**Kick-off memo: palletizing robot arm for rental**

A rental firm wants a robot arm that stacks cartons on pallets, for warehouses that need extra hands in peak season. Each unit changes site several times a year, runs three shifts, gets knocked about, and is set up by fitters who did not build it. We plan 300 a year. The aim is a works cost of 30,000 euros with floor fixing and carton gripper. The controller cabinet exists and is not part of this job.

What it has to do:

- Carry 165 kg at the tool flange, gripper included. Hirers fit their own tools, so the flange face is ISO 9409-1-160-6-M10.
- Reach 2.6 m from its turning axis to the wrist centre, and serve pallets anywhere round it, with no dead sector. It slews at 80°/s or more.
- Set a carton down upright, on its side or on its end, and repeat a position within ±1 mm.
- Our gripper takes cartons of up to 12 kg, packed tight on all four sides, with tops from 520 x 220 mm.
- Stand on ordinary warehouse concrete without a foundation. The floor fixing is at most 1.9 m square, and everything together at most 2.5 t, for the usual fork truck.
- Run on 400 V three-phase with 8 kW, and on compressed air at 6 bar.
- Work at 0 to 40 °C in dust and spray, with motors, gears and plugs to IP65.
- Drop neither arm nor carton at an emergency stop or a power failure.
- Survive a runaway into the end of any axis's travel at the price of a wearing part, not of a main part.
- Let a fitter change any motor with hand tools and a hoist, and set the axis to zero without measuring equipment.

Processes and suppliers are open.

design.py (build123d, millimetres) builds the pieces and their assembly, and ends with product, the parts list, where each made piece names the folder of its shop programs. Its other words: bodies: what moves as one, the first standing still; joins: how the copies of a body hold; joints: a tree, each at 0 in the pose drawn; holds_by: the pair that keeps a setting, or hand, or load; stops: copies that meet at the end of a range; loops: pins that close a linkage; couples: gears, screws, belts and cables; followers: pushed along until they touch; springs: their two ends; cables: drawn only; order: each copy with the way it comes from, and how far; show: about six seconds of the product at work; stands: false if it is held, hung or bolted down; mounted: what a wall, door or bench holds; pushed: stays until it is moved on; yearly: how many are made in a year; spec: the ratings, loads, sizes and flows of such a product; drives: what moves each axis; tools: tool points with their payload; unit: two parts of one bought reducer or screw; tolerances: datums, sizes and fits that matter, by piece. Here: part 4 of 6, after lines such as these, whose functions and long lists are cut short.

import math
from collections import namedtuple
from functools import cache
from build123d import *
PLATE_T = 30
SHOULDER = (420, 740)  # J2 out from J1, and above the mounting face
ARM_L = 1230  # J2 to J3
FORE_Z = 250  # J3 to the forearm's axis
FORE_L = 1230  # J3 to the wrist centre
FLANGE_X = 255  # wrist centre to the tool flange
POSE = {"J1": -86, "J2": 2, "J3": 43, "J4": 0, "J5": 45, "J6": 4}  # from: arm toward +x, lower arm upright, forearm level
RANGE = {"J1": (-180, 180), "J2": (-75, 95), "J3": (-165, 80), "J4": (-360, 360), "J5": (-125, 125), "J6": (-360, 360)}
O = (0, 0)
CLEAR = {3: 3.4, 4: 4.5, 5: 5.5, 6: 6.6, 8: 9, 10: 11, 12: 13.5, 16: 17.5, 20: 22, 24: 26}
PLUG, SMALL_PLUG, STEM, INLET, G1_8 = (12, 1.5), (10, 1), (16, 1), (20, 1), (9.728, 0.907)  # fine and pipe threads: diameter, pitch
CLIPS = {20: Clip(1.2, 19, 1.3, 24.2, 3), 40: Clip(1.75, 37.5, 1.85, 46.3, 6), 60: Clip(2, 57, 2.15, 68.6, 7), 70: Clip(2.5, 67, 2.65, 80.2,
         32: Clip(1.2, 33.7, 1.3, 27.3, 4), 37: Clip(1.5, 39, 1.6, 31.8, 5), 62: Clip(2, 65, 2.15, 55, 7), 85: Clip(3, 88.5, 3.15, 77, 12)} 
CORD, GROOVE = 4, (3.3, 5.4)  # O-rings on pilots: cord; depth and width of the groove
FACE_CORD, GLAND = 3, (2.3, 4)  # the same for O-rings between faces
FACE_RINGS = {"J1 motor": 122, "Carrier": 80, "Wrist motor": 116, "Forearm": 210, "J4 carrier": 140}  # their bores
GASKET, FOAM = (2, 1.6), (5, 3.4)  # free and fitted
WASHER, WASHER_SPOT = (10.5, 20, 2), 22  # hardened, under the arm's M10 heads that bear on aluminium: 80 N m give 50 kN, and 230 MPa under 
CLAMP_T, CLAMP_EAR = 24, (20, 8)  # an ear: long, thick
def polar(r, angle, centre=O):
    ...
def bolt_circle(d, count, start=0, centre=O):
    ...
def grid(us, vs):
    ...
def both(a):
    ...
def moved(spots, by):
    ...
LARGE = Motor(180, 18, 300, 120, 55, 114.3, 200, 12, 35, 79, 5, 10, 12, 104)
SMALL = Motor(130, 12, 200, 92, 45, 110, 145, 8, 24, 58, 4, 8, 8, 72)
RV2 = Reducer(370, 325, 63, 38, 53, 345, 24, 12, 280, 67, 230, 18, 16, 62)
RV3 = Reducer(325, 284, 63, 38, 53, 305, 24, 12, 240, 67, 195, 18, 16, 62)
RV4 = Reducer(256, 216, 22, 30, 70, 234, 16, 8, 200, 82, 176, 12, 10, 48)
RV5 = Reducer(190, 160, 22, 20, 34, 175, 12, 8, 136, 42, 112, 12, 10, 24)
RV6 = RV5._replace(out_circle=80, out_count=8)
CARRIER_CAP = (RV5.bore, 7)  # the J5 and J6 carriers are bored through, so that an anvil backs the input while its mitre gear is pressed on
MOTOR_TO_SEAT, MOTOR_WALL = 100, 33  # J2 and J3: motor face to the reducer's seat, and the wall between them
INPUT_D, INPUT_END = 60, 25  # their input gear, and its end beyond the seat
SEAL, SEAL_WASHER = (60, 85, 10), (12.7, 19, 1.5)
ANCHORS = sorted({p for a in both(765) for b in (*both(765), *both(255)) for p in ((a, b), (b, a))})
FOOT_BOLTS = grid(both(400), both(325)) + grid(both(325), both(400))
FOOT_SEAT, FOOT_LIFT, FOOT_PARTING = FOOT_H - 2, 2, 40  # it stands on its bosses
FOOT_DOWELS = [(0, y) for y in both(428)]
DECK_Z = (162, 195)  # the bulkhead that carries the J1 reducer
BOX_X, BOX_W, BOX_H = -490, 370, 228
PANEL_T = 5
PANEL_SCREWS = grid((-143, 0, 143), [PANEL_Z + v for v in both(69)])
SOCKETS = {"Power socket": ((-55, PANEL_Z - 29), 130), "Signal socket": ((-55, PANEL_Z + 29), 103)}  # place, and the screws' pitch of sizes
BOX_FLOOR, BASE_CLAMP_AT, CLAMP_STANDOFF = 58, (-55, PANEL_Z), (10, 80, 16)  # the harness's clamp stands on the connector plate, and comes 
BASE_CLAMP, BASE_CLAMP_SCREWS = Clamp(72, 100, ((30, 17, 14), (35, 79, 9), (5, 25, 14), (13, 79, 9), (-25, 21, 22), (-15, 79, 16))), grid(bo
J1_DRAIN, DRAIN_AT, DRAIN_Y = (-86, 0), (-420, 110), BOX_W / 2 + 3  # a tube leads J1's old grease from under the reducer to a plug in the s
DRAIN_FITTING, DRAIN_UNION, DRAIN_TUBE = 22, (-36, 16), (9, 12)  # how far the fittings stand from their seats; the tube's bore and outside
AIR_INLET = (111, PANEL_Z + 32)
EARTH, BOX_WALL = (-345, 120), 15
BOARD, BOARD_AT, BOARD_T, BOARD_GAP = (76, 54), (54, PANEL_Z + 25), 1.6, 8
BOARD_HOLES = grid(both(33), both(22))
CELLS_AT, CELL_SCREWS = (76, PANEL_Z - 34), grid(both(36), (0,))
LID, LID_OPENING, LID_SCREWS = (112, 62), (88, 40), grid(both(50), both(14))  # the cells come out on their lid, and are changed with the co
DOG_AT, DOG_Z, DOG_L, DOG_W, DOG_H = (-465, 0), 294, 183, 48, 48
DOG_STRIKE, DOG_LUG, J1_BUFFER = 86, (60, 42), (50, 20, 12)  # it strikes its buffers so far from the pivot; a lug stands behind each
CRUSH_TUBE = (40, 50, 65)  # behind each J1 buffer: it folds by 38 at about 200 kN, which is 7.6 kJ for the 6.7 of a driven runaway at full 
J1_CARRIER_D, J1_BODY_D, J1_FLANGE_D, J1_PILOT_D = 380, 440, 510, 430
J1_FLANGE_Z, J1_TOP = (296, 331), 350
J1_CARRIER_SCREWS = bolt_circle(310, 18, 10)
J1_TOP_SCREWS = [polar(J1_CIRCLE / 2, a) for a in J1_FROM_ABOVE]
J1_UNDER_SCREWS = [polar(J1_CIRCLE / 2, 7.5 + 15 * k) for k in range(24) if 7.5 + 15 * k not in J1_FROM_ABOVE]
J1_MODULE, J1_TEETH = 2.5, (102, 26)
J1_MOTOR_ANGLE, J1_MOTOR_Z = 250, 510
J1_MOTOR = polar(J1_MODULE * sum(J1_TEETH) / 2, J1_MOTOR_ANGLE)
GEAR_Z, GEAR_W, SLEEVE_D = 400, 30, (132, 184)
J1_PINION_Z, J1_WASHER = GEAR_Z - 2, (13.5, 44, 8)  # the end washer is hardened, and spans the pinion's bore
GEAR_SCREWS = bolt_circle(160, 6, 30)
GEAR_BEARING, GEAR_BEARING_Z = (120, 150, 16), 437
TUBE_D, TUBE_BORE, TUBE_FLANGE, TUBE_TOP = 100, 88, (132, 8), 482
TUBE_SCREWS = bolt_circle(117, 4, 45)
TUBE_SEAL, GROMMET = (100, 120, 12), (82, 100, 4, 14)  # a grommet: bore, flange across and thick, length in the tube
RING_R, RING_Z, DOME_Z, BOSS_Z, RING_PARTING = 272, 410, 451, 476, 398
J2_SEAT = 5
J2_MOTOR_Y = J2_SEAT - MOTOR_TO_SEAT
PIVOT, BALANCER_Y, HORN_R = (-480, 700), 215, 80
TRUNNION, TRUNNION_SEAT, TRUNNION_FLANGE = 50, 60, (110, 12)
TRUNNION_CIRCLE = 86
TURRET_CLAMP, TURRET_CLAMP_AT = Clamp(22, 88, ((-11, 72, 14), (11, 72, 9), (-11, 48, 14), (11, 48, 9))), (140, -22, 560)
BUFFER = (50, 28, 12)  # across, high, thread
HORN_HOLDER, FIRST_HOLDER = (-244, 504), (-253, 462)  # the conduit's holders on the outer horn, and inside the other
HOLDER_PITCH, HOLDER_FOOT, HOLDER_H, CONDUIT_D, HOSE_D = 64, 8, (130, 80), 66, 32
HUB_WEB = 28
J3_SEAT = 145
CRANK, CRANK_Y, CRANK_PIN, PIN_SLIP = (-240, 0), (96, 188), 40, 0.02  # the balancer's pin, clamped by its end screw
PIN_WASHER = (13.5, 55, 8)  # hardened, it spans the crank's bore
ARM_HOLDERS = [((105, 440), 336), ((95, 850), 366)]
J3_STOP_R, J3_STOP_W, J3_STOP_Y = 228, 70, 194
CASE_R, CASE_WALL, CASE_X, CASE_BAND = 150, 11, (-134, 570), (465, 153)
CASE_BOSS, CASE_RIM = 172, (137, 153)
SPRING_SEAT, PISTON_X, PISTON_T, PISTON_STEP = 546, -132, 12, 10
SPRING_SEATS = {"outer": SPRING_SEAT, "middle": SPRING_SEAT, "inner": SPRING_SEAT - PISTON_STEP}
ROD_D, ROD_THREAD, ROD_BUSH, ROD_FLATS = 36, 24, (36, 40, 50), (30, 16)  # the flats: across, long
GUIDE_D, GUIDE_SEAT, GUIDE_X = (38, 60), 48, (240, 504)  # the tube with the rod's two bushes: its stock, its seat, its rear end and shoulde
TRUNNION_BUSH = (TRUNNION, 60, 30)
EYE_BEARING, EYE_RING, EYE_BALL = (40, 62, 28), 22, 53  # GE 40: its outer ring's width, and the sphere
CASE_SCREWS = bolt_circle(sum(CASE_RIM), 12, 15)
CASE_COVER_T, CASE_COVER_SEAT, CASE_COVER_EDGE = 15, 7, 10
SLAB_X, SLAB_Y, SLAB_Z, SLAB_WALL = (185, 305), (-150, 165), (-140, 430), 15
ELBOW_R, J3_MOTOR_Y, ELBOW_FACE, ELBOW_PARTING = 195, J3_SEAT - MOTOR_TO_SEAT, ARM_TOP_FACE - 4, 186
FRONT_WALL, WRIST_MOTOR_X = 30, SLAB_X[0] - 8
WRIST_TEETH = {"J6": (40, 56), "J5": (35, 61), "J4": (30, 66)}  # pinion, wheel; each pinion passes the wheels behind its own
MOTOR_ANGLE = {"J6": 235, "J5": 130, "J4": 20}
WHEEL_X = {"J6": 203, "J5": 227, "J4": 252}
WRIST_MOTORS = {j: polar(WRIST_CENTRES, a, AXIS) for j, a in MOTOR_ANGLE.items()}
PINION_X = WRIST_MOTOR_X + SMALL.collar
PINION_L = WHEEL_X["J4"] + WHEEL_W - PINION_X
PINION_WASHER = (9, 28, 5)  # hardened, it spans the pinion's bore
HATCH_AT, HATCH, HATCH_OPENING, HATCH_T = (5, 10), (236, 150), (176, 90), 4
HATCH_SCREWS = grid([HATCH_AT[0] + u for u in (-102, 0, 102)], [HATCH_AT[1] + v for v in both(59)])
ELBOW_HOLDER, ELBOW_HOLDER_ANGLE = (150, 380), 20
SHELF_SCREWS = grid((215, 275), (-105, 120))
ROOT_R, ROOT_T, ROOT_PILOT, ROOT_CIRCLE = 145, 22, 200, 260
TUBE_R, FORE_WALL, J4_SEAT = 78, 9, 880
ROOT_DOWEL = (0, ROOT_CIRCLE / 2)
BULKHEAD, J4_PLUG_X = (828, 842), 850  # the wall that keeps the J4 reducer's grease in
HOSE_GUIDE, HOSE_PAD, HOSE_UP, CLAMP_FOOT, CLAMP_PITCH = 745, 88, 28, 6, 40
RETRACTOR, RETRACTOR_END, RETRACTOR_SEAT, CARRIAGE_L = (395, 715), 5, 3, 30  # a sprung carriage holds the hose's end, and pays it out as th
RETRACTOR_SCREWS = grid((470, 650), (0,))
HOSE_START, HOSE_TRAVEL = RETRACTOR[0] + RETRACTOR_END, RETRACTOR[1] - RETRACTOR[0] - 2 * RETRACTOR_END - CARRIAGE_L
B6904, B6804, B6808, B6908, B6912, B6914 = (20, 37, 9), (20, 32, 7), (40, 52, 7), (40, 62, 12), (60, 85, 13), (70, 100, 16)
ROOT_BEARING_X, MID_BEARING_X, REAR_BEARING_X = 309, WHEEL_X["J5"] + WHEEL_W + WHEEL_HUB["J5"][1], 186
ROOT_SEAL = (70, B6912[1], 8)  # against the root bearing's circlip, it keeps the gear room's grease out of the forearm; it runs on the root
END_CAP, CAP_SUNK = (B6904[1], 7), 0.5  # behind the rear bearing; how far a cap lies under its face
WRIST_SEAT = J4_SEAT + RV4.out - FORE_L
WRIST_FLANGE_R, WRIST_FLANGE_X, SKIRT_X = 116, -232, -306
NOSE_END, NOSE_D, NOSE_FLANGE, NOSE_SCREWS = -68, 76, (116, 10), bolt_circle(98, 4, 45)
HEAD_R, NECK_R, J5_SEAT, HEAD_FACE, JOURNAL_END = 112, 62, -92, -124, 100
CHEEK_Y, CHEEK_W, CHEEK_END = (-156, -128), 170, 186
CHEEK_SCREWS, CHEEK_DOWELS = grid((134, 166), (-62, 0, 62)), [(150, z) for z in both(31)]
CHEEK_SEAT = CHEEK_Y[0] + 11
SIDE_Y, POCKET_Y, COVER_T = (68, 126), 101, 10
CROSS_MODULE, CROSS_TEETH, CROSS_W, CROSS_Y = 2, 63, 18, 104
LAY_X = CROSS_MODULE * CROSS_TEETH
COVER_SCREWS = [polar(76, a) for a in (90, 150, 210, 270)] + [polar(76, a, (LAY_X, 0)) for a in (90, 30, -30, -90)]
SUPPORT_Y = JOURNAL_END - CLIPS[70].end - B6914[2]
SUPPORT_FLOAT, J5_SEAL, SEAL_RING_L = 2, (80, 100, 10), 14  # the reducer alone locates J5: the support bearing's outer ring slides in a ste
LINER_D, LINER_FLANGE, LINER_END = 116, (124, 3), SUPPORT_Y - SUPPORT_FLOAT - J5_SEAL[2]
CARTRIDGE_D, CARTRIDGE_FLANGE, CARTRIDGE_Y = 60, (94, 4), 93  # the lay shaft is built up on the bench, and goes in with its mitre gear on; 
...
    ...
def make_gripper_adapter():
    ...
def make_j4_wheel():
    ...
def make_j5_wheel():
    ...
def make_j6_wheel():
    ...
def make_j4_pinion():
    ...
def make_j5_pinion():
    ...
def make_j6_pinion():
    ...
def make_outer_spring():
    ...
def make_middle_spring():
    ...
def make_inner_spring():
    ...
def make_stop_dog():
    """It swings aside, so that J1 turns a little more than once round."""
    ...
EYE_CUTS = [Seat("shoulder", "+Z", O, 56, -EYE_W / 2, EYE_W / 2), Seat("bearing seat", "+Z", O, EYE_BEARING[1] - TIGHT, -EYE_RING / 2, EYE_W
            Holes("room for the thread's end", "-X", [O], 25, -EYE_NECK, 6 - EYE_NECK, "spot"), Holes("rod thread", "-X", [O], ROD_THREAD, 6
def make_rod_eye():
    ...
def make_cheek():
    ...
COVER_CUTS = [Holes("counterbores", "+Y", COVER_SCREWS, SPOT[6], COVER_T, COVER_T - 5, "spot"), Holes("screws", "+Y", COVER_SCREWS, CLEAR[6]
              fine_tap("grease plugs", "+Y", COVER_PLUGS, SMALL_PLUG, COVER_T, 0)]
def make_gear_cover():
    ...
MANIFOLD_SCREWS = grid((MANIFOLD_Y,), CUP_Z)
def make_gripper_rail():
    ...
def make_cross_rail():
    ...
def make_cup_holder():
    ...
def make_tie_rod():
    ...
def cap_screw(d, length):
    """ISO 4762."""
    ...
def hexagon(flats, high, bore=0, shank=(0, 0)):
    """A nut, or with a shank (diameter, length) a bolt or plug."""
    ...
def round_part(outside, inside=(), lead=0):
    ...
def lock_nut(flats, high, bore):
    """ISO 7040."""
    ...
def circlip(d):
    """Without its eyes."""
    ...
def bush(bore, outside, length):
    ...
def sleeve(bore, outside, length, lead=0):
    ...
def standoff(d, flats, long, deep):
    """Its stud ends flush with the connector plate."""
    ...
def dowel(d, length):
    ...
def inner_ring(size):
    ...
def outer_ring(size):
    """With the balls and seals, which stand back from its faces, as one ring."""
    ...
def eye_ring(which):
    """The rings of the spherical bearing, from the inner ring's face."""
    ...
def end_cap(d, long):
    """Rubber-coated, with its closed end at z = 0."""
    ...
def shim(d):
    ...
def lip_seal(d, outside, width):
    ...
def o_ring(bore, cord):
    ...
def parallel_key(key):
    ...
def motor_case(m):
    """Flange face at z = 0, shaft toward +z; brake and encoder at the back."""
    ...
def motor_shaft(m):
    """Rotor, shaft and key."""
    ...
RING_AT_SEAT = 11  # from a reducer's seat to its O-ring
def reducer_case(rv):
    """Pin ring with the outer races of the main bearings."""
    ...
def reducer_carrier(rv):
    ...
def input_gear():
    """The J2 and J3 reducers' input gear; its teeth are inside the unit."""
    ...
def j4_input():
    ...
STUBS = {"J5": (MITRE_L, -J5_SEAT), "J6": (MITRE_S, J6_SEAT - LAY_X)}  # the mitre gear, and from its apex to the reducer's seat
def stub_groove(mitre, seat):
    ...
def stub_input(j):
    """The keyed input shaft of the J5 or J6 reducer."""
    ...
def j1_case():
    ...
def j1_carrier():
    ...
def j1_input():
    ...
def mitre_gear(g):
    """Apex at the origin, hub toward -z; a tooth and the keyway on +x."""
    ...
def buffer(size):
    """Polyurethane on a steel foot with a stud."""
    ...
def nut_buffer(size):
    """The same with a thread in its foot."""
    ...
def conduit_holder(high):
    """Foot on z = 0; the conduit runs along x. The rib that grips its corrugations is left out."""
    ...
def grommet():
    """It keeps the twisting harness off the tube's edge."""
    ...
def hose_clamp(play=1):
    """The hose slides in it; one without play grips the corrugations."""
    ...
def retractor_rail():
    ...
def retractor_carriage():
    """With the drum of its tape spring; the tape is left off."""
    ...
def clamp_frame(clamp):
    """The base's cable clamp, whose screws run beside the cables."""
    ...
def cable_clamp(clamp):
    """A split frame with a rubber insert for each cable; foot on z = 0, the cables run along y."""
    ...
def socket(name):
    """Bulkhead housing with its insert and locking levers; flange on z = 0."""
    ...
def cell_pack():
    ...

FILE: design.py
def air_unit(count, high, silencer=0):
    """A base with its valves and their silencer, or the ejector with its switch."""
    with BuildPart() as unit:
        prism("Z", 0, UNIT_FOOT, centred((70, 120)), 4)
        prism("Z", UNIT_FOOT, 30, centred((70, 88)), 2)
        for k in range(count):
            v = (k - (count - 1) / 2) * 84 / count
            prism("Z", 30, high, centred((60, 84 / count - 4), (0, v)), 2)
            boss("Z", high, high + 22, 14, [(-16, v)])
            boss("X", 35, 48, 14, [(v, 19)])
        if silencer:
            turned("Y", steps([(22, -50 - silencer, -50), (14, -50, -40)], lead=2), (22, 22))
        boss("Z", 0, UNIT_FOOT, CLEAR[5], UNIT_SCREWS, Mode.SUBTRACT)
    return unit.part


def manifold():
    """Vacuum distributor: one inlet on top, six outlets toward -x."""
    with BuildPart() as block:
        prism("Z", 0, 24, centred((30, 170)), 2)
        boss("Z", 24, 50, 22)
        boss("X", -27, -15, 12, grid((-40, -24, -8, 8, 24, 40), (12,)))
        machine(MANIFOLD_HOLES)
    return block.part


MANIFOLD_HOLES = [Holes("", "-Z", grid((0,), CUP_Z), 8, 0, 18, "tap")]


SENSOR_HOLES = [Holes("", "-Z", [O], 8, 0, 18, "tap")]


def carton_sensor():
    """On its post; it looks along +z, and its plug faces +x."""
    with BuildPart() as sensor:
        prism("Z", 0, SENSOR_L - 45, centred((20, 20)), 2)
        prism("Z", SENSOR_L - 45, SENSOR_L, centred((30, 22)), 3)
        boss("Z", SENSOR_L, SENSOR_L + 2, 14)
        boss("X", 15, 27, 10, [(0, SENSOR_L - 35)])
        machine(SENSOR_HOLES)
    return sensor.part


def rail_cap():
    with BuildPart() as cap:
        prism("Z", 0, RAIL_CAP[0], centred((RAIL, RAIL)), 2)
        fillet(cap.edges().group_by(Axis.Z)[-1], 1.5)
        boss("Z", -RAIL_CAP[2], 0, RAIL_CAP[1] + RAIL_CAP[3])  # the peg's ribs are left off
    return cap.part


def cup_stem():
    """Level compensator: thread up into the holder (-z), sprung rod and nipple down."""
    neck = STEM_L + NIPPLE[1]
    with BuildPart() as stem:
        turned("Z", steps([(STEM[0], -16, 0), (18, 0, 48), (10, 48, STEM_L - 22), (17, STEM_L - 22, STEM_L), (NIPPLE[0], STEM_L, neck)], [(5, -16, neck)]))
        turned("Z", [(2.5, neck - 1), (NIPPLE[0] / 2, neck - 1), (NIPPLE[0] / 2, neck), (BARB[0] / 2, neck), (BARB[0] / 2, neck + 1), (NIPPLE[0] / 2 - 1, neck + BARB[1]), (2.5, neck + BARB[1])])
        for z in (0, 34):
            prism("Z", z, z + 8, bolt_circle(27, 6))
        boss("Z", 0, STEM_L, 5, mode=Mode.SUBTRACT)
    return stem.part


def suction_cup():
    r, bore = CUP_D / 2, NIPPLE[0] / 2 - 0.1
    with BuildPart() as cup:
        turned("Z", [(bore, 0), (13, 0), (14, 5), (r - 5, 8, 2), (r - 5, 13, 2), (r - 12, 15, 1), (r, CUP_H - 1.5), (r, CUP_H), (r - 2, CUP_H), (r - 17, 15), (r - 9, 11), (BARB[0] / 2 + 1, NIPPLE[1]), (bore, NIPPLE[1])])
    return cup.part


# ================================================================ where things stand
BASE = Pos(0, 0, PLATE_T)
TURRET = BASE * Rot(0, 0, POSE["J1"])
ARM = TURRET * Pos(SHOULDER[0], 0, SHOULDER[1]) * Rot(0, POSE["J2"], 0)
ELBOW = ARM * Pos(0, 0, ARM_L) * Rot(0, POSE["J3"], 0)
FOREARM = ELBOW * Pos(0, 0, FORE_Z)
WRIST = FOREARM * Pos(FORE_L, 0, 0) * Rot(POSE["J4"], 0, 0)
HAND = WRIST * Rot(0, POSE["J5"], 0)
TOOL = HAND * Pos(FLANGE_X, 0, 0) * Rot(POSE["J6"], 0, 0)
SHELF = ELBOW * Pos(*COIL_AT[:2], SLAB_Z[1]) * Rot(0, 0, COIL_ANGLE)
EYE_X = SHOULDER[0] + CRANK[0] - PIVOT[0]


def crank_at(j2):
    return polar(CRANK[0], -j2, SHOULDER)


def stroke(j2):
    return math.dist(crank_at(j2), PIVOT) - EYE_X


STROKE = stroke(POSE["J2"])
CASE = TURRET * Pos(PIVOT[0], BALANCER_Y, PIVOT[1]) * Rot(0, -math.degrees(math.atan2(crank_at(POSE["J2"])[1] - PIVOT[1], crank_at(POSE["J2"])[0] - PIVOT[0])), 0)
ROD = CASE * Pos(STROKE, 0, 0)


def on(frame, way, level=0, at=O, spin=0):
    """A piece's z along way, its origin at that level."""
    return frame * Location(plane(way, level, at)) * Rot(0, 0, spin)


def in_mesh(spin, teeth, toward, mate_teeth, back):
    """The turn of a gear whose gap meets its mate's tooth; toward and back point to the mesh."""
    return back - (0.5 - (toward - spin) * teeth / 360) * 360 / mate_teeth


EYE = on(ROD, "+Y", 0, (EYE_X, 0))
J1_SPIN = in_mesh(0, J1_TEETH[0], J1_MOTOR_ANGLE, J1_TEETH[1], J1_MOTOR_ANGLE + 180)
PINION_SPIN = {j: in_mesh(0, WRIST_TEETH[j][1], a, WRIST_TEETH[j][0], a + 180) for j, a in MOTOR_ANGLE.items()}
J5_SPIN, CROSS_SPIN = 180 / MITRE_L.teeth, 180 / MITRE_S.teeth
LAY_SPIN = math.remainder(in_mesh(CROSS_SPIN - POSE["J5"], CROSS_TEETH, 0, CROSS_TEETH, 180), 360 / CROSS_TEETH)
J6_SPIN = in_mesh(-LAY_SPIN, MITRE_S.teeth, 0, MITRE_S.teeth, 0)
LARGE_AT = [(TURRET, "-Z", J1_MOTOR_Z, J1_MOTOR), (TURRET, "+Y", J2_MOTOR_Y, SHOULDER), (ELBOW, "+Y", J3_MOTOR_Y, O)]
WRIST_AXES = ("J4", "J5", "J6")
MOTOR_AT = {**{j: on(*at, 180) for j, at in zip(("J1", "J2", "J3"), LARGE_AT)}, **{j: on(ELBOW, "+X", WRIST_MOTOR_X, WRIST_MOTORS[j], spin) for j, spin in zip(WRIST_AXES, (90, 180, 180))}}
SHAFT_AT = {"outer shaft": on(FOREARM, "+X", OUTER_SHAFT[2]), "middle shaft": on(FOREARM, "+X", MIDDLE_SHAFT[2]), "inner shaft": on(FOREARM, "+X", INNER_SHAFT[2])}
CROSS_AT = [on(WRIST, "+Y", 0, O, CROSS_SPIN), on(HAND, "+Y", 0, LAY, LAY_SPIN)]
REDUCER_AT = {"J2": on(TURRET, "+Y", J2_SEAT, SHOULDER), "J3": on(ELBOW, "+Y", J3_SEAT), "J4": on(FOREARM, "+X", J4_SEAT), "J5": on(WRIST, "-Y", J5_SEAT), "J6": on(HAND, "+X", J6_SEAT)}
RV = {"J2": RV2, "J3": RV3, "J4": RV4, "J5": RV5, "J6": RV6}
STUB_AT = {"J5": on(WRIST, "-Y", J5_SEAT, O, -J5_SPIN), "J6": on(HAND, "+X", J6_SEAT, O, -J6_SPIN)}
NOSE, CARTRIDGE, COVER = on(WRIST, "+X", WRIST_SEAT), on(HAND, "+Y", 0, LAY), HAND * Pos(0, SIDE_Y[1] + GASKET[1], 0)
J5_MITRES = [on(WRIST, "+X"), on(WRIST, "+Y", 0, O, J5_SPIN)]
J6_MITRES = [on(WRIST, "+X"), on(WRIST, "-Y", 0, O, -CROSS_SPIN), on(HAND, "-Y", 0, LAY, -LAY_SPIN), on(HAND, "-X", LAY_X, O, J6_SPIN)]
CUPS = grid(CUP_Y, CUP_Z)
HOLDER_X = ADAPTER_T + 2 * RAIL
CUP_HOLDERS = [on(TOOL, "+X", HOLDER_X, (y, z), 0 if z > 0 else 180) for y, z in CUPS]
RAIL_ENDS = [*(on(TOOL, way, s * RAIL_L / 2, (ADAPTER_T + RAIL / 2, z)) for z in CUP_Z for way, s in (("+Y", 1), ("-Y", -1))),
             *(on(TOOL, way, s * CROSS_L / 2, (HOLDER_X - RAIL / 2, y)) for y in CUP_Y for way, s in (("+Z", 1), ("-Z", -1)))]
PANEL_IN = BOX_X - FOAM[1]
PANEL_OUT = PANEL_IN - PANEL_T
LID_IN = PANEL_OUT - GASKET[1]
DRAIN = on(BASE, "+Y", DRAIN_Y, DRAIN_AT)
BRACKET = on(TOOL, "-X", ADAPTER_T, (MANIFOLD_Y, 0))
MANIFOLD, END_CLAMP = BRACKET * Pos(0, 0, BRACKET_T), on(BRACKET, "-X", HOSE_UP, (0, BRACKET_CLAMP), 90)
PLUGS = [on(frame, f.way, f.top, at) for frame, cuts in ((TURRET, TURRET_CUTS), (ELBOW, ELBOW_CUTS)) for f in cuts if isinstance(f, Holes) and f.fine for at in f.spots]
FLUSH_PLUGS = [on(frame, f.way, f.top, at) for frame, cuts in ((WRIST, WRIST_PORTS), (HAND, HAND_PORTS), (FOREARM, FOREARM_CUTS), (COVER, COVER_CUTS)) for f in cuts if isinstance(f, Holes) and f.fine for at in f.spots]
SHIMS = {d: [place * Pos(0, 0, z) for place in places for z in (-g.back - SHIM, -g.front)] for d, g, places in ((40, MITRE_L, J5_MITRES), (20, MITRE_S, J6_MITRES))}  # behind and before each gear
CRUSH_TUBES = [BASE * Location(seat) for seat in DOG_SEATS]
J1_BUFFERS = [place * Pos(0, 0, CRUSH_TUBE[2]) for place in CRUSH_TUBES]
J2_BUFFERS = [TURRET * Location(buffer_seat(k)) for k in (0, 1)]
J3_BUFFERS = [on(ARM, way, s * J3_STOP_W / 2, J3_STOP[0]) for way, s in (("+X", 1), ("-X", -1))]
CONDUIT_HOLDERS = [*(on(ARM, "+Y", y, at, 90) for at, y in ARM_HOLDERS), on(ELBOW, "+Y", ELBOW_FACE, ELBOW_HOLDER, -ELBOW_HOLDER_ANGLE)]
SHORT_HOLDERS = [on(TURRET, "+Y", HORNS["+Y"], HORN_HOLDER), on(TURRET, "+Y", INNER_HORN[0], FIRST_HOLDER)]
CARRIAGE, GUIDE = (on(FOREARM, "+Z", HOSE_PAD, (x, 0)) for x in (HOSE_START, HOSE_GUIDE))
COIL_CLAMPS = [on(SHELF, "+X", 0, (y, COIL_UP), 90) for y in both(COIL_R)]
CABLE_CLAMPS = {"Base cable clamp": (BASE_CLAMP, on(BASE, "+Z", BASE_CLAMP_AT[1] - BASE_CLAMP.high / 2, (PANEL_IN + CLAMP_STANDOFF[1] + CLAMP_T / 2, BASE_CLAMP_AT[0]), 90)),
                "Turret cable clamp": (TURRET_CLAMP, on(TURRET, "-X", TURRET_CLAMP_AT[0], TURRET_CLAMP_AT[1:])),
                "Elbow cable clamp": (SHELF_CLAMP, on(ELBOW, "+Z", SLAB_Z[1] + SHELF_T, SHELF_CLAMP_AT))}


def fixing(body, d, length, *sets):
    """sets: (frame, the side that the heads are on, level under the heads, spots)."""
    return body, d, length, [on(frame, way, level, at) for frame, way, level, spots in sets for at in spots]


SCREWS = {  # ISO 4762, 12.9
    "J1 carrier screw": fixing("base", 16, 60, (BASE, "-Z", DECK_Z[0], J1_CARRIER_SCREWS)),
    "Cable tube screw": fixing("base", 5, 16, (BASE, "-Z", DECK_Z[1] - TUBE_FLANGE[1], TUBE_SCREWS)),
    "Earth screw": fixing("base", 8, 30, (BASE, "+Z", BOX_H + 1.6, [EARTH])),
    "Base clamp screw": fixing("base", 6, 35, (BASE, "+X", PANEL_IN + CLAMP_STANDOFF[1] + CLAMP_T, moved(BASE_CLAMP_SCREWS, BASE_CLAMP_AT))),
    "J1 buffer screw": fixing("base", J1_BUFFER[2], 120, *((place, "-Z", -DOG_LUG[1], [O]) for place in CRUSH_TUBES)),
    "Turret clamp screw": fixing("turret", 8, 20, (CABLE_CLAMPS["Turret cable clamp"][1], "+Z", CLAMP_EAR[1], clamp_screws(TURRET_CLAMP))),
    "Elbow clamp screw": fixing("elbow", 8, 14, (CABLE_CLAMPS["Elbow cable clamp"][1], "+Z", CLAMP_EAR[1], clamp_screws(SHELF_CLAMP))),
    "Connector plate screw": fixing("base", 6, 20, (BASE, "-X", PANEL_OUT, PANEL_SCREWS)),
    "Socket screw": fixing("base", 4, 8, (BASE, "-X", PANEL_OUT - 4, SOCKET_SCREWS)),
    "Cell pack screw": fixing("base", 4, 8, (BASE, "+X", LID_IN + 3, moved(CELL_SCREWS, CELLS_AT))),
    "Battery lid screw": fixing("base", 4, 12, (BASE, "-X", LID_IN - PANEL_T, moved(LID_SCREWS, CELLS_AT))),
    "Board screw": fixing("base", 3, 6, (BASE, "+X", PANEL_IN + BOARD_GAP + BOARD_T, moved(BOARD_HOLES, BOARD_AT))),
    "Centre gear screw": fixing("J1 gear", 8, 35, (TURRET, "+Z", GEAR_Z + GEAR_W - 9, GEAR_SCREWS)),
    "J1 top screw": fixing("turret", 16, 100, (TURRET, "+Z", RING_Z - 4, J1_TOP_SCREWS)),
    "J1 under screw": fixing("turret", 16, 45, (TURRET, "-Z", J1_FLANGE_Z[0] + 17, J1_UNDER_SCREWS)),
    "J1 motor screw": fixing("turret", 12, 35, (TURRET, "+Z", J1_MOTOR_Z + LARGE.flange, motor_screws(LARGE, J1_MOTOR))),
    "J1 end screw": fixing("J1 rotor", 12, 65, (TURRET, "-Z", J1_PINION_Z - J1_WASHER[2], [J1_MOTOR])),
    **{name: entry for j, link_, out, frame, at, seat in (("J2", "turret", ARM, TURRET, SHOULDER, J2_SEAT), ("J3", "elbow", ARM * Pos(0, 0, ARM_L), ELBOW, O, J3_SEAT)) for name, entry in (
        (f"{j} case screw", fixing(link_, 12, 65, (frame, "+Y", seat + RV[j].flange, case_screws(RV[j], at)))),
        (f"{j} motor screw", fixing(link_, 12, 35, (frame, "-Y", seat - MOTOR_TO_SEAT - LARGE.flange, motor_screws(LARGE, at)))),
        (f"{j} end screw", fixing(f"{j} rotor", 12, 65, (frame, "+Y", seat + INPUT_END + SEAL_WASHER[2], [at]))),
        (f"{j} carrier screw", fixing("lower arm", 16, 60, (out, "+Y", seat + RV[j].out + HUB_WEB, carrier_screws(RV[j])))))},
    **{f"{side} trunnion screw": fixing("turret", 8, 25, (TURRET, way, HORNS[way] + s * TRUNNION_FLANGE[1], bolt_circle(TRUNNION_CIRCLE, 4, 45, PIVOT))) for side, way, s in (("Left", "+Y", 1), ("Right", "-Y", -1))},
    "Balancer pin screw": fixing("lower arm", 12, 30, (ARM, "-Y", CRANK_Y[0] - PIN_WASHER[2], [CRANK])),
    "First holder screw": fixing("turret", 8, 70, (TURRET, "-Y", INNER_HORN[1], holder_screws(FIRST_HOLDER, 0))),
    "Balancer cover screw": fixing("balancer", 8, 20, (CASE, "-X", CASE_X[0] - CASE_COVER_SEAT, CASE_SCREWS)),
    "Horn holder screw": fixing("turret", 8, 20, (TURRET, "+Y", HORNS["+Y"] + HOLDER_FOOT, holder_screws(HORN_HOLDER, 0))),
    "Arm holder screw": fixing("lower arm", 8, 20, *((ARM, "+Y", y + HOLDER_FOOT, holder_screws(at, 90)) for at, y in ARM_HOLDERS)),
    "Elbow holder screw": fixing("elbow", 8, 20, (ELBOW, "+Y", ELBOW_FACE + HOLDER_FOOT, holder_screws(ELBOW_HOLDER, ELBOW_HOLDER_ANGLE))),
    "Hatch screw, thread lock": fixing("elbow", 6, 16, (ELBOW, "+X", SLAB_X[1] + GASKET[1] + HATCH_T, HATCH_SCREWS)),
    "Shelf screw, thread lock": fixing("elbow", 8, 20, (ELBOW, "+Z", SLAB_Z[1] + SHELF_T, SHELF_SCREWS)),
    "Valve screw": fixing("elbow", 5, 16, (ELBOW, "+Z", SLAB_Z[1] + SHELF_T + UNIT_FOOT, VALVE_SCREWS)),
    "Coil clamp screw": fixing("elbow", 6, 12, (SHELF, "+X", CLAMP_FOOT, COIL_SCREWS)),
    **{f"{j} motor screw": fixing("elbow", 8, 25, (ELBOW, "-X", WRIST_MOTOR_X - SMALL.flange, motor_screws(SMALL, at))) for j, at in WRIST_MOTORS.items()},
    **{f"{j} end screw": fixing(f"{j} rotor", 8, 50, (ELBOW, "+X", PINION_X + PINION_L + PINION_WASHER[2], [at])) for j, at in WRIST_MOTORS.items()},
    "Forearm screw": fixing("elbow", 10, 45, (FOREARM, "+X", ROOT_X + ROOT_T + WASHER[2], ROOT_SCREWS)),
    "Hose clamp screw": fixing("elbow", 6, 16, (FOREARM, "+Z", HOSE_PAD + CLAMP_FOOT, CLAMP_SCREWS)),
    "Retractor screw": fixing("elbow", 5, 12, (FOREARM, "+Z", HOSE_PAD + RETRACTOR_SEAT, RETRACTOR_SCREWS)),
    "J4 case screw": fixing("elbow", 8, 50, (FOREARM, "+X", J4_SEAT + RV4.flange, case_screws(RV4))),
    "Nose screw": fixing("wrist", 6, 20, (WRIST, "+X", WRIST_SEAT + NOSE_FLANGE[1], NOSE_SCREWS)),
    "J4 carrier screw": fixing("wrist", 10, 55, (WRIST, "+X", WRIST_FLANGE_X + WASHER[2], carrier_screws(RV4))),
    "J5 case screw": fixing("wrist", 8, 35, (WRIST, "-Y", J5_SEAT - RV5.flange, case_screws(RV5))),
    "J5 carrier screw": fixing("hand", 10, 30, (HAND, "-Y", CHEEK_SEAT - WASHER[2], carrier_screws(RV5))),
    "Cheek screw": fixing("hand", 10, 45, (HAND, "-Y", CHEEK_SEAT - WASHER[2], CHEEK_SCREWS)),
    "Cartridge screw": fixing("hand", 5, 16, (HAND, "+Y", CARTRIDGE_LEVELS[2], moved(CARTRIDGE_SCREWS, LAY))),
    "Gear cover screw": fixing("hand", 6, 16, (HAND, "+Y", SIDE_Y[1] + GASKET[1] + COVER_T - 5, COVER_SCREWS)),
    "J6 case screw": fixing("hand", 8, 35, (HAND, "+X", J6_SEAT + RV5.flange, case_screws(RV5))),
    "J6 carrier screw": fixing("tool", 10, 25, (TOOL, "+X", FLANGE_SEAT - FLANGE_T, carrier_screws(RV6))),
    "Adapter screw": fixing("tool", 10, 25, (TOOL, "+X", ADAPTER_T - 11, FLANGE_SCREWS)),
    "Rail screw": fixing("tool", 8, 45, (TOOL, "+X", ADAPTER_T + RAIL, RAIL_SPOTS)),
    "Distributor screw": fixing("tool", 8, 50, (TOOL, "+X", ADAPTER_T + RAIL, MANIFOLD_SCREWS)),
    "End clamp screw": fixing("tool", 6, 20, (BRACKET, "-X", HOSE_UP - CLAMP_FOOT, BRACKET_SCREWS)),
    "Sensor screw": fixing("tool", 8, 45, (TOOL, "-X", ADAPTER_T, [(SENSOR_Y, CUP_Z[1])])),
    "Cup holder screw": fixing("tool", 8, 75, (TOOL, "-X", ADAPTER_T, CUPS))}
WASHERED = ("Forearm screw", "J4 carrier screw", "J5 carrier screw", "Cheek screw")

BEARINGS = {  # kind, size, place, and for the inner and the outer ring its body and the copy that it is pressed to, if any
    "Centre gear bearing": ("ball bearing 6824-2RS", GEAR_BEARING, on(TURRET, "+Z", GEAR_BEARING_Z), ("J1 gear", "Centre gear-1"), ("turret", None)),
    "Eye bearing": ("maintenance-free spherical plain bearing GE 40 UK-2RS", EYE_BEARING, on(ARM, "+Y", BALANCER_Y - EYE_BEARING[2] / 2, CRANK), ("lower arm", None), ("rod", "Rod eye-1")),
    "Rear bearing": ("ball bearing 6904-2RS", B6904, on(FOREARM, "+X", REAR_BEARING_X), ("inner shaft", "Inner shaft-1"), ("elbow", None)),
    "Middle bearing": ("ball bearing 6808-2RS C4", B6808, on(FOREARM, "+X", MID_BEARING_X), ("middle shaft", "Middle shaft-1"), ("outer shaft", None)),
    "Root bearing": ("ball bearing 6912-2RS C4", B6912, on(FOREARM, "+X", ROOT_BEARING_X), ("outer shaft", "Outer shaft-1"), ("elbow", "Forearm-1")),
    "Nose bearing": ("ball bearing 6908-2RS C4", B6908, on(WRIST, "+X", NOSE_BEARING_X), ("middle shaft", "Middle shaft-1"), ("wrist", "Nose sleeve-1")),
    "Front bearing": ("ball bearing 6804-2RS C4", B6804, on(WRIST, "+X", FRONT_BEARING_X), ("inner shaft", "Inner shaft-1"), ("middle shaft", None)),  # its seat closes on it under the mitre gear
    "Support bearing": ("ball bearing 6914-2RS", B6914, on(WRIST, "+Y", SUPPORT_Y), ("wrist", "Wrist body-1"), ("hand", None)),
    **{f"{name} {k}": ("ball bearing 6904-2RS C4", B6904, place * Pos(0, 0, y), shaft, housing) for k, y in zip("AB", CROSS_BEARINGS) for name, place, shaft, housing in (
        ("Cross bearing", CROSS_AT[0], ("cross shaft", "Cross shaft-1"), ("wrist", "Wrist body-1")), ("Lay bearing", CROSS_AT[1], ("lay shaft", "Cross shaft-2"), ("hand", "Lay cartridge-1")))}}
CIRCLIPS = {  # what each holds: its body, the place of the piece that has its groove, and the groove
    **{what: (body, place, groove) for body, place, piece, holds in (
        ("outer shaft", SHAFT_AT["outer shaft"], "outer shaft", ["J4 wheel"]), ("middle shaft", SHAFT_AT["middle shaft"], "middle shaft", ["J5 wheel", "middle mitre", "front bearing"]),
        ("inner shaft", SHAFT_AT["inner shaft"], "inner shaft", ["J6 wheel", "inner mitre"]), ("cross shaft", CROSS_AT[0], "cross shaft", ["cross mitre", "cross gear"]),
        ("lay shaft", CROSS_AT[1], "cross shaft", ["lay mitre", "lay gear"]), ("wrist", NOSE, "nose sleeve", ["nose bearing"]), ("hand", CARTRIDGE, "lay cartridge", ["lay bearing"]))
       for what, groove in zip(holds, GROOVES[piece])},
    **{what: (body, place, groove) for body, place, cuts, holds in (
        ("elbow", FOREARM, FOREARM_CUTS, ["root bearing"]), ("wrist", WRIST, WRIST_CUTS, ["cross bearing", "support bearing"]), ("rod", EYE, EYE_CUTS, ["eye bearing"]))
       for what, groove in zip(holds, (f for f in cuts if isinstance(f, Groove) and f.d in CLIPS))},
    **{f"{j} mitre": (f"{j} input", STUB_AT[j], stub_groove(*stub)) for j, stub in STUBS.items()}}


def circlips(d):
    return [on(place, f.way[-1], min(f.a, f.a + math.copysign(CLIPS[d].thick, f.b - f.a)), f.at) * circlip(d) for body, place, f in CIRCLIPS.values() if f.d == d]


def face_rings(ring, frame, cuts):
    """Each lies on the floor of its groove."""
    return [on(frame, f.way, f.face, f.at) * Pos(0, 0, FACE_CORD / 2 - GLAND[0]) * o_ring(f.bore, FACE_CORD) for f in cuts if isinstance(f, Gland) and f.bore == FACE_RINGS[ring]]


def screws(name):
    body, d, length, places = SCREWS[name]
    return [place * cap_screw(d, length) for place in places]


def inner(name):
    return BEARINGS[name][2] * (eye_ring("inner") if name == "Eye bearing" else inner_ring(BEARINGS[name][1]))


def outer(name):
    return BEARINGS[name][2] * (eye_ring("outer") if name == "Eye bearing" else outer_ring(BEARINGS[name][1]))

def keys(shaft, place):
    return [place * Pos(d / 2 - key[2], 0, z) * parallel_key(key) for d, z, key, out in SHAFT_KEYS[shaft]]


def placed_clamp(name):
    return CABLE_CLAMPS[name][1] * cable_clamp(CABLE_CLAMPS[name][0])


def seal_ring(j):
    return REDUCER_AT[j] * Pos(0, 0, -RING_AT_SEAT) * o_ring(pilot_ring(RV[j].pilot), CORD)


def each(places, piece):
    return [place * piece for place in places]


def spread(frame, way, level, spots, piece):
    return [on(frame, way, level, at) * piece for at in spots]


if __name__ == "__main__":
    assembly = Compound(children=[
        Pos(0, 0, 0) * make_floor_plate(),  # Floor plate-1
        *spread(Pos(), "+Z", 0, ANCHORS, round_part(((20, 0, 95),), (), 1.5)),  # Anchor stud
        *spread(BASE, "+Z", 0, ANCHORS, sleeve(21, 37, 3)),  # Anchor washer
        *spread(BASE, "+Z", 3, ANCHORS, hexagon(30, 18, 20)),  # Anchor nut
        *spread(BASE, "+Z", -PLATE_T + 2, FOOT_DOWELS, dowel(20, 60)),  # Foot dowel
        BASE * make_base(),  # Base-1
        *spread(BASE, "+Z", FOOT_SEAT, FOOT_BOLTS, sleeve(25, 44, 4)),  # Foot washer
        *spread(BASE, "+Z", FOOT_SEAT + 4, FOOT_BOLTS, hexagon(36, 15, 0, (24, 80))),  # Foot bolt
        on(BASE, "+Z", BOX_H, EARTH) * sleeve(8.4, 16, 1.6),  # Earth washer-1
        on(BASE, "-Z", BOX_H - BOX_WALL, EARTH) * lock_nut(13, 6.8, 8),  # Earth nut-1
        BASE * Pos(BOX_X, 0, 0) * make_plate_gasket(),  # Plate gasket-1
        BASE * Pos(PANEL_IN, 0, 0) * make_connector_plate(),  # Connector plate-1
        on(BASE, "-X", PANEL_OUT, SOCKETS["Power socket"][0]) * socket("Power socket"),  # Power socket-1
        on(BASE, "-X", PANEL_OUT, SOCKETS["Signal socket"][0]) * socket("Signal socket"),  # Signal socket-1
        CABLE_CLAMPS["Base cable clamp"][1] * clamp_frame(BASE_CLAMP),  # Base cable clamp-1
        *spread(BASE, "+X", PANEL_IN, moved(BASE_CLAMP_SCREWS, BASE_CLAMP_AT), standoff(6, *CLAMP_STANDOFF)),  # Clamp standoff
        on(BASE, "-Z", DECK_Z[1], J1_DRAIN) * round_part(((PLUG[0], -10, 0), (19, 0, DRAIN_FITTING)), ((DRAIN_TUBE[0], -10, DRAIN_FITTING),), 0.5),  # Drain fitting-1
        DRAIN * round_part(((17, DRAIN_UNION[0], -18), (INLET[0], -18, 0), (26, 0, DRAIN_UNION[1])), ((DRAIN_TUBE[0], DRAIN_UNION[0], 0), (PLUG[0], 0, DRAIN_UNION[1]))),  # Drain union-1
        on(BASE, "-X", PANEL_OUT, AIR_INLET) * round_part(((17, -28, -18), (INLET[0], -18, 0), (26, 0, 6), (17, 6, 20)), ((8, -28, 20),)),  # Air inlet-1
        on(BASE, "+X", PANEL_IN, AIR_INLET) * hexagon(30, 10, INLET[0]),  # Air inlet nut-1
        *spread(BASE, "+X", PANEL_IN, moved(BOARD_HOLES, BOARD_AT), round_part(((3, -PANEL_T, 0), (5.5, 0, BOARD_GAP)), ((3, 2, BOARD_GAP),))),  # Board standoff
        on(BASE, "+X", PANEL_IN + BOARD_GAP, BOARD_AT) * make_battery_board(),  # Battery board-1
        BASE * Pos(PANEL_OUT, 0, 0) * make_lid_gasket(),  # Lid gasket-1
        BASE * Pos(LID_IN, 0, 0) * make_battery_lid(),  # Battery lid-1
        on(BASE, "+X", LID_IN, CELLS_AT) * cell_pack(),  # Encoder cell pack-1
        on(BASE, "+Z", DOG_Z, DOG_AT) * make_stop_dog(),  # Stop dog-1
        on(BASE, "+Z", DOG_Z, DOG_AT) * make_dog_pin(),  # Dog pin-1
        *each(CRUSH_TUBES, make_crush_tube()),  # Crush tube
        *each(J1_BUFFERS, nut_buffer(J1_BUFFER)),  # J1 buffer
        BASE * j1_carrier(),  # J1 reducer carrier-1
        TURRET * j1_case(),  # J1 reducer case-1
        TURRET * j1_input(),  # J1 reducer input-1
        on(TURRET, "+Z", J1_FLANGE_Z[1] + RING_AT_SEAT - 1) * o_ring(pilot_ring(J1_PILOT_D), CORD),  # J1 O-ring-1
        on(BASE, "+Z", DECK_Z[1]) * make_cable_tube(),  # Cable tube-1
        on(BASE, "+Z", DECK_Z[1] + TUBE_RING_Z) * o_ring(pilot_ring(TUBE_D), CORD),  # Tube O-ring-1
        *each([on(BASE, "-Z", DECK_Z[1] - TUBE_FLANGE[1]), on(BASE, "+Z", TUBE_TOP)], grommet()),  # Harness grommet
        on(TURRET, "+Z", GEAR_Z) * make_centre_gear(),  # Centre gear-1
        on(TURRET, "-Z", BOSS_Z) * lip_seal(*TUBE_SEAL),  # Tube lip seal-1
        TURRET * make_turret(),  # Turret-1
        placed_clamp("Turret cable clamp"),  # Turret cable clamp-1
        *face_rings("J1 motor", TURRET, TURRET_CUTS),  # J1 motor O-ring
        *each([MOTOR_AT[j] for j in ("J1", "J2", "J3")], motor_case(LARGE)),  # Large motor
        *each([on(*at, spin) for at, spin in zip(LARGE_AT, (-J1_SPIN, 0, 0))], motor_shaft(LARGE)),  # Large motor shaft
        on(TURRET, "+Z", J1_PINION_Z, J1_MOTOR, J1_SPIN) * make_j1_pinion(),  # J1 pinion-1
        on(TURRET, "-Z", J1_PINION_Z, J1_MOTOR) * sleeve(*J1_WASHER),  # J1 end washer-1
        REDUCER_AT["J2"] * reducer_case(RV2),  # J2 reducer case-1
        on(ARM, "+Y", J2_SEAT) * reducer_carrier(RV2),  # J2 reducer carrier-1
        REDUCER_AT["J2"] * input_gear(),  # J2 reducer input-1
        seal_ring("J2"),  # J2 O-ring-1
        *each([*(MOTOR_AT[j] * Pos(0, 0, 8) for j in ("J2", "J3")), on(FOREARM, "+X", BULKHEAD[1] - SEAL[2])], lip_seal(*SEAL)),  # Input lip seal
        *each([REDUCER_AT[j] * Pos(0, 0, INPUT_END) for j in ("J2", "J3")], sleeve(*SEAL_WASHER)),  # End screw seal
        *each(J2_BUFFERS, buffer(BUFFER)),  # J2 buffer
        *each([*PLUGS, on(CASE, "-X", CASE_X[0] - CASE_COVER_T), DRAIN * Pos(0, 0, DRAIN_UNION[1])], hexagon(17, 7, 0, (PLUG[0], 12))),  # Grease plug
        ARM * make_lower_arm(),  # Lower arm-1
        *face_rings("Carrier", ARM, ARM_CUTS),  # Carrier O-ring
        *each(J3_BUFFERS, buffer(BUFFER)),  # J3 buffer
        CASE * make_balancer_case(),  # Balancer case-1
        *each([on(CASE, "-Y", CASE_BOSS), on(CASE, "+Y", -CASE_BOSS)], bush(*TRUNNION_BUSH)),  # Trunnion bush
        *each([on(TURRET, "-Y", HORNS["+Y"], PIVOT), on(TURRET, "+Y", HORNS["-Y"], PIVOT)], make_trunnion()),  # Trunnion
        on(CASE, "+X") * make_rod_guide(),  # Rod guide-1
        *each([on(CASE, "+X", x) for x in GUIDE_X], bush(*ROD_BUSH)),  # Rod bush
        on(CASE, "-X", SPRING_SEAT) * make_outer_spring(),  # Outer spring-1
        on(CASE, "-X", SPRING_SEAT) * make_middle_spring(),  # Middle spring-1
        on(CASE, "-X", SPRING_SEATS["inner"]) * make_inner_spring(),  # Inner spring-1
        on(ROD, "+X") * make_rod(),  # Rod-1
        on(ROD, "+X", PISTON_X) * make_piston(),  # Piston-1
        on(ROD, "-X", ROD_X[1]) * lock_nut(36, 21.5, ROD_THREAD),  # Piston nut-1
        EYE * make_rod_eye(),  # Rod eye-1
        on(CASE, "-X", CASE_X[0]) * make_balancer_cover(),  # Balancer cover-1
        on(ARM, "+Y", CRANK_Y[0] + 2, CRANK) * make_balancer_pin(),  # Balancer pin-1
        on(ARM, "+Y", CRANK_Y[1], CRANK) * make_eye_spacer(),  # Eye spacer-1
        on(ARM, "-Y", CRANK_Y[0], CRANK) * sleeve(*PIN_WASHER),  # Balancer pin washer-1
        REDUCER_AT["J3"] * reducer_case(RV3),  # J3 reducer case-1
        on(ARM, "+Y", J3_SEAT, ARM_TOP) * reducer_carrier(RV3),  # J3 reducer carrier-1
        REDUCER_AT["J3"] * input_gear(),  # J3 reducer input-1
        seal_ring("J3"),  # J3 O-ring-1
        ELBOW * make_elbow_housing(),  # Elbow housing-1
        *face_rings("Forearm", ELBOW, ELBOW_CUTS),  # Forearm O-ring
        *face_rings("Wrist motor", ELBOW, ELBOW_CUTS),  # Wrist motor O-ring
        ELBOW * Pos(SLAB_X[1], 0, 0) * make_hatch_gasket(),  # Hatch gasket-1
        ELBOW * Pos(SLAB_X[1] + GASKET[1], 0, 0) * make_hatch(),  # Hatch-1
        *each([MOTOR_AT[j] for j in WRIST_AXES], motor_case(SMALL)),  # Wrist motor
        *each([on(ELBOW, "+X", WRIST_MOTOR_X, WRIST_MOTORS[j], PINION_SPIN[j]) for j in WRIST_AXES], motor_shaft(SMALL)),  # Wrist motor shaft
        on(ELBOW, "+X", PINION_X, WRIST_MOTORS["J4"], PINION_SPIN["J4"]) * make_j4_pinion(),  # J4 pinion-1
        on(ELBOW, "+X", PINION_X, WRIST_MOTORS["J5"], PINION_SPIN["J5"]) * make_j5_pinion(),  # J5 pinion-1
        on(ELBOW, "+X", PINION_X, WRIST_MOTORS["J6"], PINION_SPIN["J6"]) * make_j6_pinion(),  # J6 pinion-1
        *spread(ELBOW, "+X", PINION_X + PINION_L, [WRIST_MOTORS[j] for j in WRIST_AXES], sleeve(*PINION_WASHER)),  # Pinion washer
        on(FOREARM, "+X", WHEEL_X["J4"]) * make_j4_wheel(),  # J4 wheel-1
        on(FOREARM, "+X", WHEEL_X["J5"]) * make_j5_wheel(),  # J5 wheel-1
        on(FOREARM, "+X", WHEEL_X["J6"]) * make_j6_wheel(),  # J6 wheel-1
        FOREARM * make_forearm(),  # Forearm-1
        on(FOREARM, "+X", ROOT_X - 15, ROOT_DOWEL) * dowel(10, 32),  # Forearm dowel-1
        *each([place * Pos(0, 0, -WASHER[2]) for name in WASHERED for place in SCREWS[name][3]], sleeve(*WASHER)),  # Flange washer
        on(FOREARM, "+X", WRIST_MOTOR_X + CAP_SUNK) * end_cap(*END_CAP),  # End cap-1
        SHAFT_AT["outer shaft"] * make_outer_shaft(),  # Outer shaft-1
        SHAFT_AT["middle shaft"] * make_middle_shaft(),  # Middle shaft-1
        SHAFT_AT["inner shaft"] * make_inner_shaft(),  # Inner shaft-1
        *[*keys("outer shaft", SHAFT_AT["outer shaft"]), *keys("middle shaft", SHAFT_AT["middle shaft"]), *keys("J5 input", STUB_AT["J5"])],  # Flat key
        *[*keys("inner shaft", SHAFT_AT["inner shaft"]), *keys("cross shaft", CROSS_AT[0]), *keys("cross shaft", CROSS_AT[1]), *keys("J6 input", STUB_AT["J6"])],  # Key
        on(FOREARM, "-X", ROOT_BEARING_X) * make_root_spacer(),  # Root spacer-1
        on(FOREARM, "-X", ROOT_BEARING_X - CLIPS[B6912[1]].thick) * lip_seal(*ROOT_SEAL),  # Root lip seal-1
        on(WRIST, "-X", -MITRE_L.back - SHIM) * make_nose_spacer(),  # Nose spacer-1
        *each([on(WRIST, "-X", -MITRE_S.back - SHIM), *(place * Pos(0, 0, MITRE_S.back + SHIM) for place in CROSS_AT)], make_mitre_spacer()),  # Mitre spacer
        *each(SHIMS[40], shim(40)),  # Large shim
        *each(SHIMS[20], shim(20)),  # Small shim
        *each([on(place, "-Z", CROSS_Y) for place in CROSS_AT], make_cross_spacer()),  # Cross spacer
        *circlips(20),  # Circlip 20 mm
        *circlips(32),  # Circlip 32 mm
        *circlips(37),  # Circlip 37 mm
        *circlips(40),  # Circlip 40 mm
        *circlips(60),  # Circlip 60 mm
        *circlips(62),  # Circlip 62 mm
        *circlips(70),  # Circlip 70 mm
        *circlips(85),  # Circlip 85 mm
        REDUCER_AT["J4"] * reducer_case(RV4),  # J4 reducer case-1
        on(WRIST, "+X", J4_SEAT - FORE_L) * reducer_carrier(RV4),  # J4 reducer carrier-1
        REDUCER_AT["J4"] * j4_input(),  # J4 reducer input-1
        seal_ring("J4"),  # J4 O-ring-1
        NOSE * make_nose_sleeve(),  # Nose sleeve-1
        WRIST * make_wrist_body(),  # Wrist body-1
        *face_rings("J4 carrier", WRIST, WRIST_CUTS),  # J4 carrier O-ring
        *each(FLUSH_PLUGS, round_part(((SMALL_PLUG[0], -8, 0),), ((5, -4, 0),), 0.5)),  # Wrist grease plug
        *each(J5_MITRES, mitre_gear(MITRE_L)),  # J5 mitre gear
        *each(J6_MITRES, mitre_gear(MITRE_S)),  # J6 mitre gear
        *each(CROSS_AT, make_cross_shaft()),  # Cross shaft
        *each([place * Pos(0, 0, CROSS_Y) for place in CROSS_AT], make_cross_gear()),  # Cross gear
        REDUCER_AT["J5"] * reducer_case(RV5),  # J5 reducer case-1
        on(HAND, "-Y", J5_SEAT) * reducer_carrier(RV5),  # J5 reducer carrier-1
        STUB_AT["J5"] * stub_input("J5"),  # J5 reducer input-1
        *[seal_ring("J5"), seal_ring("J6")],  # Wrist O-ring
        HAND * make_tilting_housing(),  # Tilting housing-1
        on(HAND, "+Y") * make_bearing_liner(),  # Bearing liner-1
        on(HAND, "+Y", LINER_END) * lip_seal(*J5_SEAL),  # J5 lip seal-1
        on(WRIST, "+Y", SUPPORT_Y - SEAL_RING_L) * make_seal_ring(),  # Seal ring-1
        CARTRIDGE * make_lay_cartridge(),  # Lay cartridge-1
        CARTRIDGE * Pos(0, 0, CARTRIDGE_Y) * shim(CARTRIDGE_D),  # Cartridge shim-1
        HAND * make_cheek(),  # Cheek-1
        *spread(HAND, "-Y", CHEEK_Y[1] + 14, CHEEK_DOWELS, dowel(10, 40)),  # Cheek dowel
        HAND * Pos(0, SIDE_Y[1], 0) * make_cover_gasket(),  # Cover gasket-1
        COVER * make_gear_cover(),  # Gear cover-1
        REDUCER_AT["J6"] * reducer_case(RV6),  # J6 reducer case-1
        on(TOOL, "+X", J6_SEAT - FLANGE_X) * reducer_carrier(RV6),  # J6 reducer carrier-1
        STUB_AT["J6"] * stub_input("J6"),  # J6 reducer input-1
        *each([on(REDUCER_AT[j], "-Z", RV[j].out - CAP_SUNK) for j in STUBS], end_cap(*CARRIER_CAP)),  # Carrier cap
        on(TOOL, "+X", -FLANGE_T) * make_tool_flange(),  # Tool flange-1
        on(TOOL, "+X", -12, FLANGE_PIN) * dowel(10, 24),  # Tool dowel-1
        on(TOOL, "+X") * make_gripper_adapter(),  # Gripper adapter-1
        *spread(TOOL, "+X", ADAPTER_T + RAIL / 2, grid((0,), CUP_Z), make_gripper_rail()),  # Gripper rail
        *each([on(TOOL, "+X", HOLDER_X - RAIL / 2, (y, 0), 90) for y in CUP_Y], make_cross_rail()),  # Cross rail
        *each(RAIL_ENDS, rail_cap()),  # Rail cap
        on(TOOL, "+X", ADAPTER_T + RAIL, (SENSOR_Y, CUP_Z[1])) * carton_sensor(),  # Carton sensor-1
        *each(CUP_HOLDERS, make_cup_holder()),  # Cup holder
        *spread(TOOL, "+Y", 0, grid((HOLDER_X + TIE_AT[1],), both(CUP_Z[1] + TIE_AT[0])), make_tie_rod()),  # Tie rod
        *each([on(place, "+Y", TIE_AT[0] + TIE_D / 2 + 8, (0, TIE_AT[1])) for place in CUP_HOLDERS], round_part(((6, -8, 0),), ((3, -3, 0),), 0.5)),  # Tie rod set screw
        *each([on(place, "-Y", -RAIL / 2, (0, PORT_AT)) for place in CUP_HOLDERS], round_part(((G1_8[0], -7, 0), (14, 0, 14)), ((6, -7, 14),), 0.5)),  # Push-in fitting
        *each([place * Pos(0, 0, HOLDER_L) for place in CUP_HOLDERS], cup_stem()),  # Cup stem
        *each([place * Pos(0, 0, HOLDER_L + STEM_L) for place in CUP_HOLDERS], suction_cup()),  # Suction cup
        BRACKET * make_hose_bracket(),  # Hose bracket-1
        MANIFOLD * manifold(),  # Vacuum distributor-1
        END_CLAMP * hose_clamp(0),  # Hose end clamp-1
        *spread(BRACKET, "+X", HOSE_UP + BRACKET_T, BRACKET_SCREWS, lock_nut(10, 5.2, 6)),  # End clamp nut
        SHELF * make_valve_shelf(),  # Valve shelf-1
        placed_clamp("Elbow cable clamp"),  # Elbow cable clamp-1
        on(ELBOW, "+Z", SLAB_Z[1] + SHELF_T, VALVES_AT) * air_unit(3, 72, 70),  # Valve block-1
        on(ELBOW, "+Z", SLAB_Z[1] + SHELF_T, EJECTOR_AT) * air_unit(1, 90),  # Vacuum ejector-1
        *each(SHORT_HOLDERS, conduit_holder(HOLDER_H[1])),  # Short conduit holder
        *spread(SHORT_HOLDERS[1], "+Z", HOLDER_FOOT, holder_screws(O, 0), lock_nut(13, 6.8, 8)),  # First holder nut
        *each(CONDUIT_HOLDERS, conduit_holder(HOLDER_H[0])),  # Conduit holder
        *each([GUIDE, *COIL_CLAMPS], hose_clamp()),  # Hose clamp
        on(FOREARM, "+Z", HOSE_PAD) * retractor_rail(),  # Retractor rail-1
        CARRIAGE * retractor_carriage(),  # Retractor carriage-1
        inner("Centre gear bearing"),  # Centre gear bearing inner ring-1
        outer("Centre gear bearing"),  # Centre gear bearing outer ring-1
        inner("Eye bearing"),  # Eye bearing inner ring-1
        outer("Eye bearing"),  # Eye bearing outer ring-1
        inner("Rear bearing"),  # Rear bearing inner ring-1
        outer("Rear bearing"),  # Rear bearing outer ring-1
        inner("Middle bearing"),  # Middle bearing inner ring-1
        outer("Middle bearing"),  # Middle bearing outer ring-1
        inner("Root bearing"),  # Root bearing inner ring-1
        outer("Root bearing"),  # Root bearing outer ring-1
        inner("Nose bearing"),  # Nose bearing inner ring-1
        outer("Nose bearing"),  # Nose bearing outer ring-1
        inner("Front bearing"),  # Front bearing inner ring-1
        outer("Front bearing"),  # Front bearing outer ring-1
        inner("Support bearing"),  # Support bearing inner ring-1
        outer("Support bearing"),  # Support bearing outer ring-1
        inner("Cross bearing A"),  # Cross bearing A inner ring-1
        outer("Cross bearing A"),  # Cross bearing A outer ring-1
        inner("Lay bearing A"),  # Lay bearing A inner ring-1
        outer("Lay bearing A"),  # Lay bearing A outer ring-1
        inner("Cross bearing B"),  # Cross bearing B inner ring-1
        outer("Cross bearing B"),  # Cross bearing B outer ring-1
        inner("Lay bearing B"),  # Lay bearing B inner ring-1
        outer("Lay bearing B"),  # Lay bearing B outer ring-1
        *screws("J1 carrier screw"),  # J1 carrier screw
        *screws("Cable tube screw"),  # Cable tube screw
        *screws("Earth screw"),  # Earth screw
        *screws("Connector plate screw"),  # Connector plate screw
        *screws("Socket screw"),  # Socket screw
        *screws("Cell pack screw"),  # Cell pack screw
        *screws("Battery lid screw"),  # Battery lid screw
        *screws("Board screw"),  # Board screw
        *screws("Centre gear screw"),  # Centre gear screw
        *screws("J1 top screw"),  # J1 top screw
        *screws("J1 under screw"),  # J1 under screw
        *screws("J1 motor screw"),  # J1 motor screw
        *screws("J1 end screw"),  # J1 end screw
        *screws("J2 case screw"),  # J2 case screw
        *screws("J2 motor screw"),  # J2 motor screw
        *screws("J2 end screw"),  # J2 end screw
        *screws("J2 carrier screw"),  # J2 carrier screw
        *screws("J3 case screw"),  # J3 case screw
        *screws("J3 motor screw"),  # J3 motor screw
        *screws("J3 end screw"),  # J3 end screw
        *screws("J3 carrier screw"),  # J3 carrier screw
        *screws("Left trunnion screw"),  # Left trunnion screw
        *screws("Right trunnion screw"),  # Right trunnion screw
        *screws("Balancer pin screw"),  # Balancer pin screw
        *screws("First holder screw"),  # First holder screw
        *screws("Balancer cover screw"),  # Balancer cover screw
        *screws("Horn holder screw"),  # Horn holder screw
        *screws("Arm holder screw"),  # Arm holder screw
        *screws("Elbow holder screw"),  # Elbow holder screw
        *screws("Hatch screw, thread lock"),  # Hatch screw, thread lock
        *screws("Shelf screw, thread lock"),  # Shelf screw, thread lock
        *screws("Valve screw"),  # Valve screw
        *screws("Coil clamp screw"),  # Coil clamp screw
        *screws("Base clamp screw"),  # Base clamp screw
        *screws("Turret clamp screw"),  # Turret clamp screw
        *screws("Elbow clamp screw"),  # Elbow clamp screw
        *screws("J1 buffer screw"),  # J1 buffer screw
        *screws("J6 motor screw"),  # J6 motor screw
        *screws("J5 motor screw"),  # J5 motor screw
        *screws("J4 motor screw"),  # J4 motor screw
        *screws("J6 end screw"),  # J6 end screw
        *screws("J5 end screw"),  # J5 end screw
        *screws("J4 end screw"),  # J4 end screw
        *screws("Forearm screw"),  # Forearm screw
        *screws("Hose clamp screw"),  # Hose clamp screw
        *screws("Retractor screw"),  # Retractor screw
        *screws("J4 case screw"),  # J4 case screw

        *screws("Nose screw"),  # Nose screw
        *screws("J4 carrier screw"),  # J4 carrier screw
        *screws("J5 case screw"),  # J5 case screw
        *screws("J5 carrier screw"),  # J5 carrier screw
        *screws("Cheek screw"),  # Cheek screw
        *screws("Cartridge screw"),  # Cartridge screw
        *screws("Gear cover screw"),  # Gear cover screw
        *screws("J6 case screw"),  # J6 case screw
        *screws("J6 carrier screw"),  # J6 carrier screw
        *screws("Adapter screw"),  # Adapter screw
        *screws("Rail screw"),  # Rail screw
        *screws("Distributor screw"),  # Distributor screw
        *screws("End clamp screw"),  # End clamp screw
        *screws("Sensor screw"),  # Sensor screw
        *screws("Cup holder screw"),  # Cup holder screw
    ])


# ================================================================ product
def copies(name, *numbers):
    """Copies 1 to n of a piece, or with several numbers just those."""
    return [f"{name}-{k}" for k in (range(1, numbers[0] + 1) if len(numbers) == 1 else numbers)]


def one(*names):
    return [f"{name}-1" for name in names]


def fixed(name):
    return copies(name, len(SCREWS[name][3]))


def clip(what):
    d = CIRCLIPS[what][2].d
    return f"Circlip {d} mm-{[name for name, entry in CIRCLIPS.items() if entry[2].d == d].index(what) + 1}"


def rings(name):
    return one(f"{name} inner ring", f"{name} outer ring")


def reducer(j):
    return one(*(f"{j} reducer {part}" for part in ("case", "carrier", "input")))


def world(frame, x=0, y=0, z=0):
    return [round(v, 4) for v in (frame * Pos(x, y, z)).position]


def toward(frame, way="+Z"):
    v = along(way) if isinstance(way, str) else Vector(*way).normalized()
    return [round(c, 7) for c in (frame * Pos(v)).position - frame.position]


def hinge(name, parent, moves, frame, way, at=(0, 0, 0), **more):
    return {"name": name, "type": "hinge", "on": parent, "moves": moves, "at": world(frame, *at), "axis": toward(frame, way), **more}


def axis(j, *where):
    return hinge(j, *where, range=[end - POSE[j] for end in RANGE[j]])


def put(names, frame, way="+Z", travel=100, **more):
    return {"put": [names] if isinstance(names, str) else names, "from": toward(frame, way), "travel": travel, **more}


def screw_in(*names):
    return [put(fixed(name), SCREWS[name][3][0], "+Z", SCREWS[name][2] + 20) for name in names]


def sideways(names, frame, way, travel, spots):
    """Each comes in from the side, toward the axis, and then goes down to its place."""
    return [{"put": [name], "path": [[travel * c for c in toward(frame, way)], [400 * c for c in toward(frame, point(way, 0, *at))]]} for name, at in zip(names, spots)]


def group(name, first, *rest):
    return {"group": name, "steps": [{"put": [first] if isinstance(first, str) else first}, *rest]}


def stretched(name):
    return {"put": [name], "in_place": "opened"}


def clip_in(what):
    """Opened or closed with pliers."""
    return stretched(clip(what))


def made(name, material, finish, **more):
    return {name: {"folder": name.lower().replace(" ", "_"), "material": material, "finish": finish, **more}}
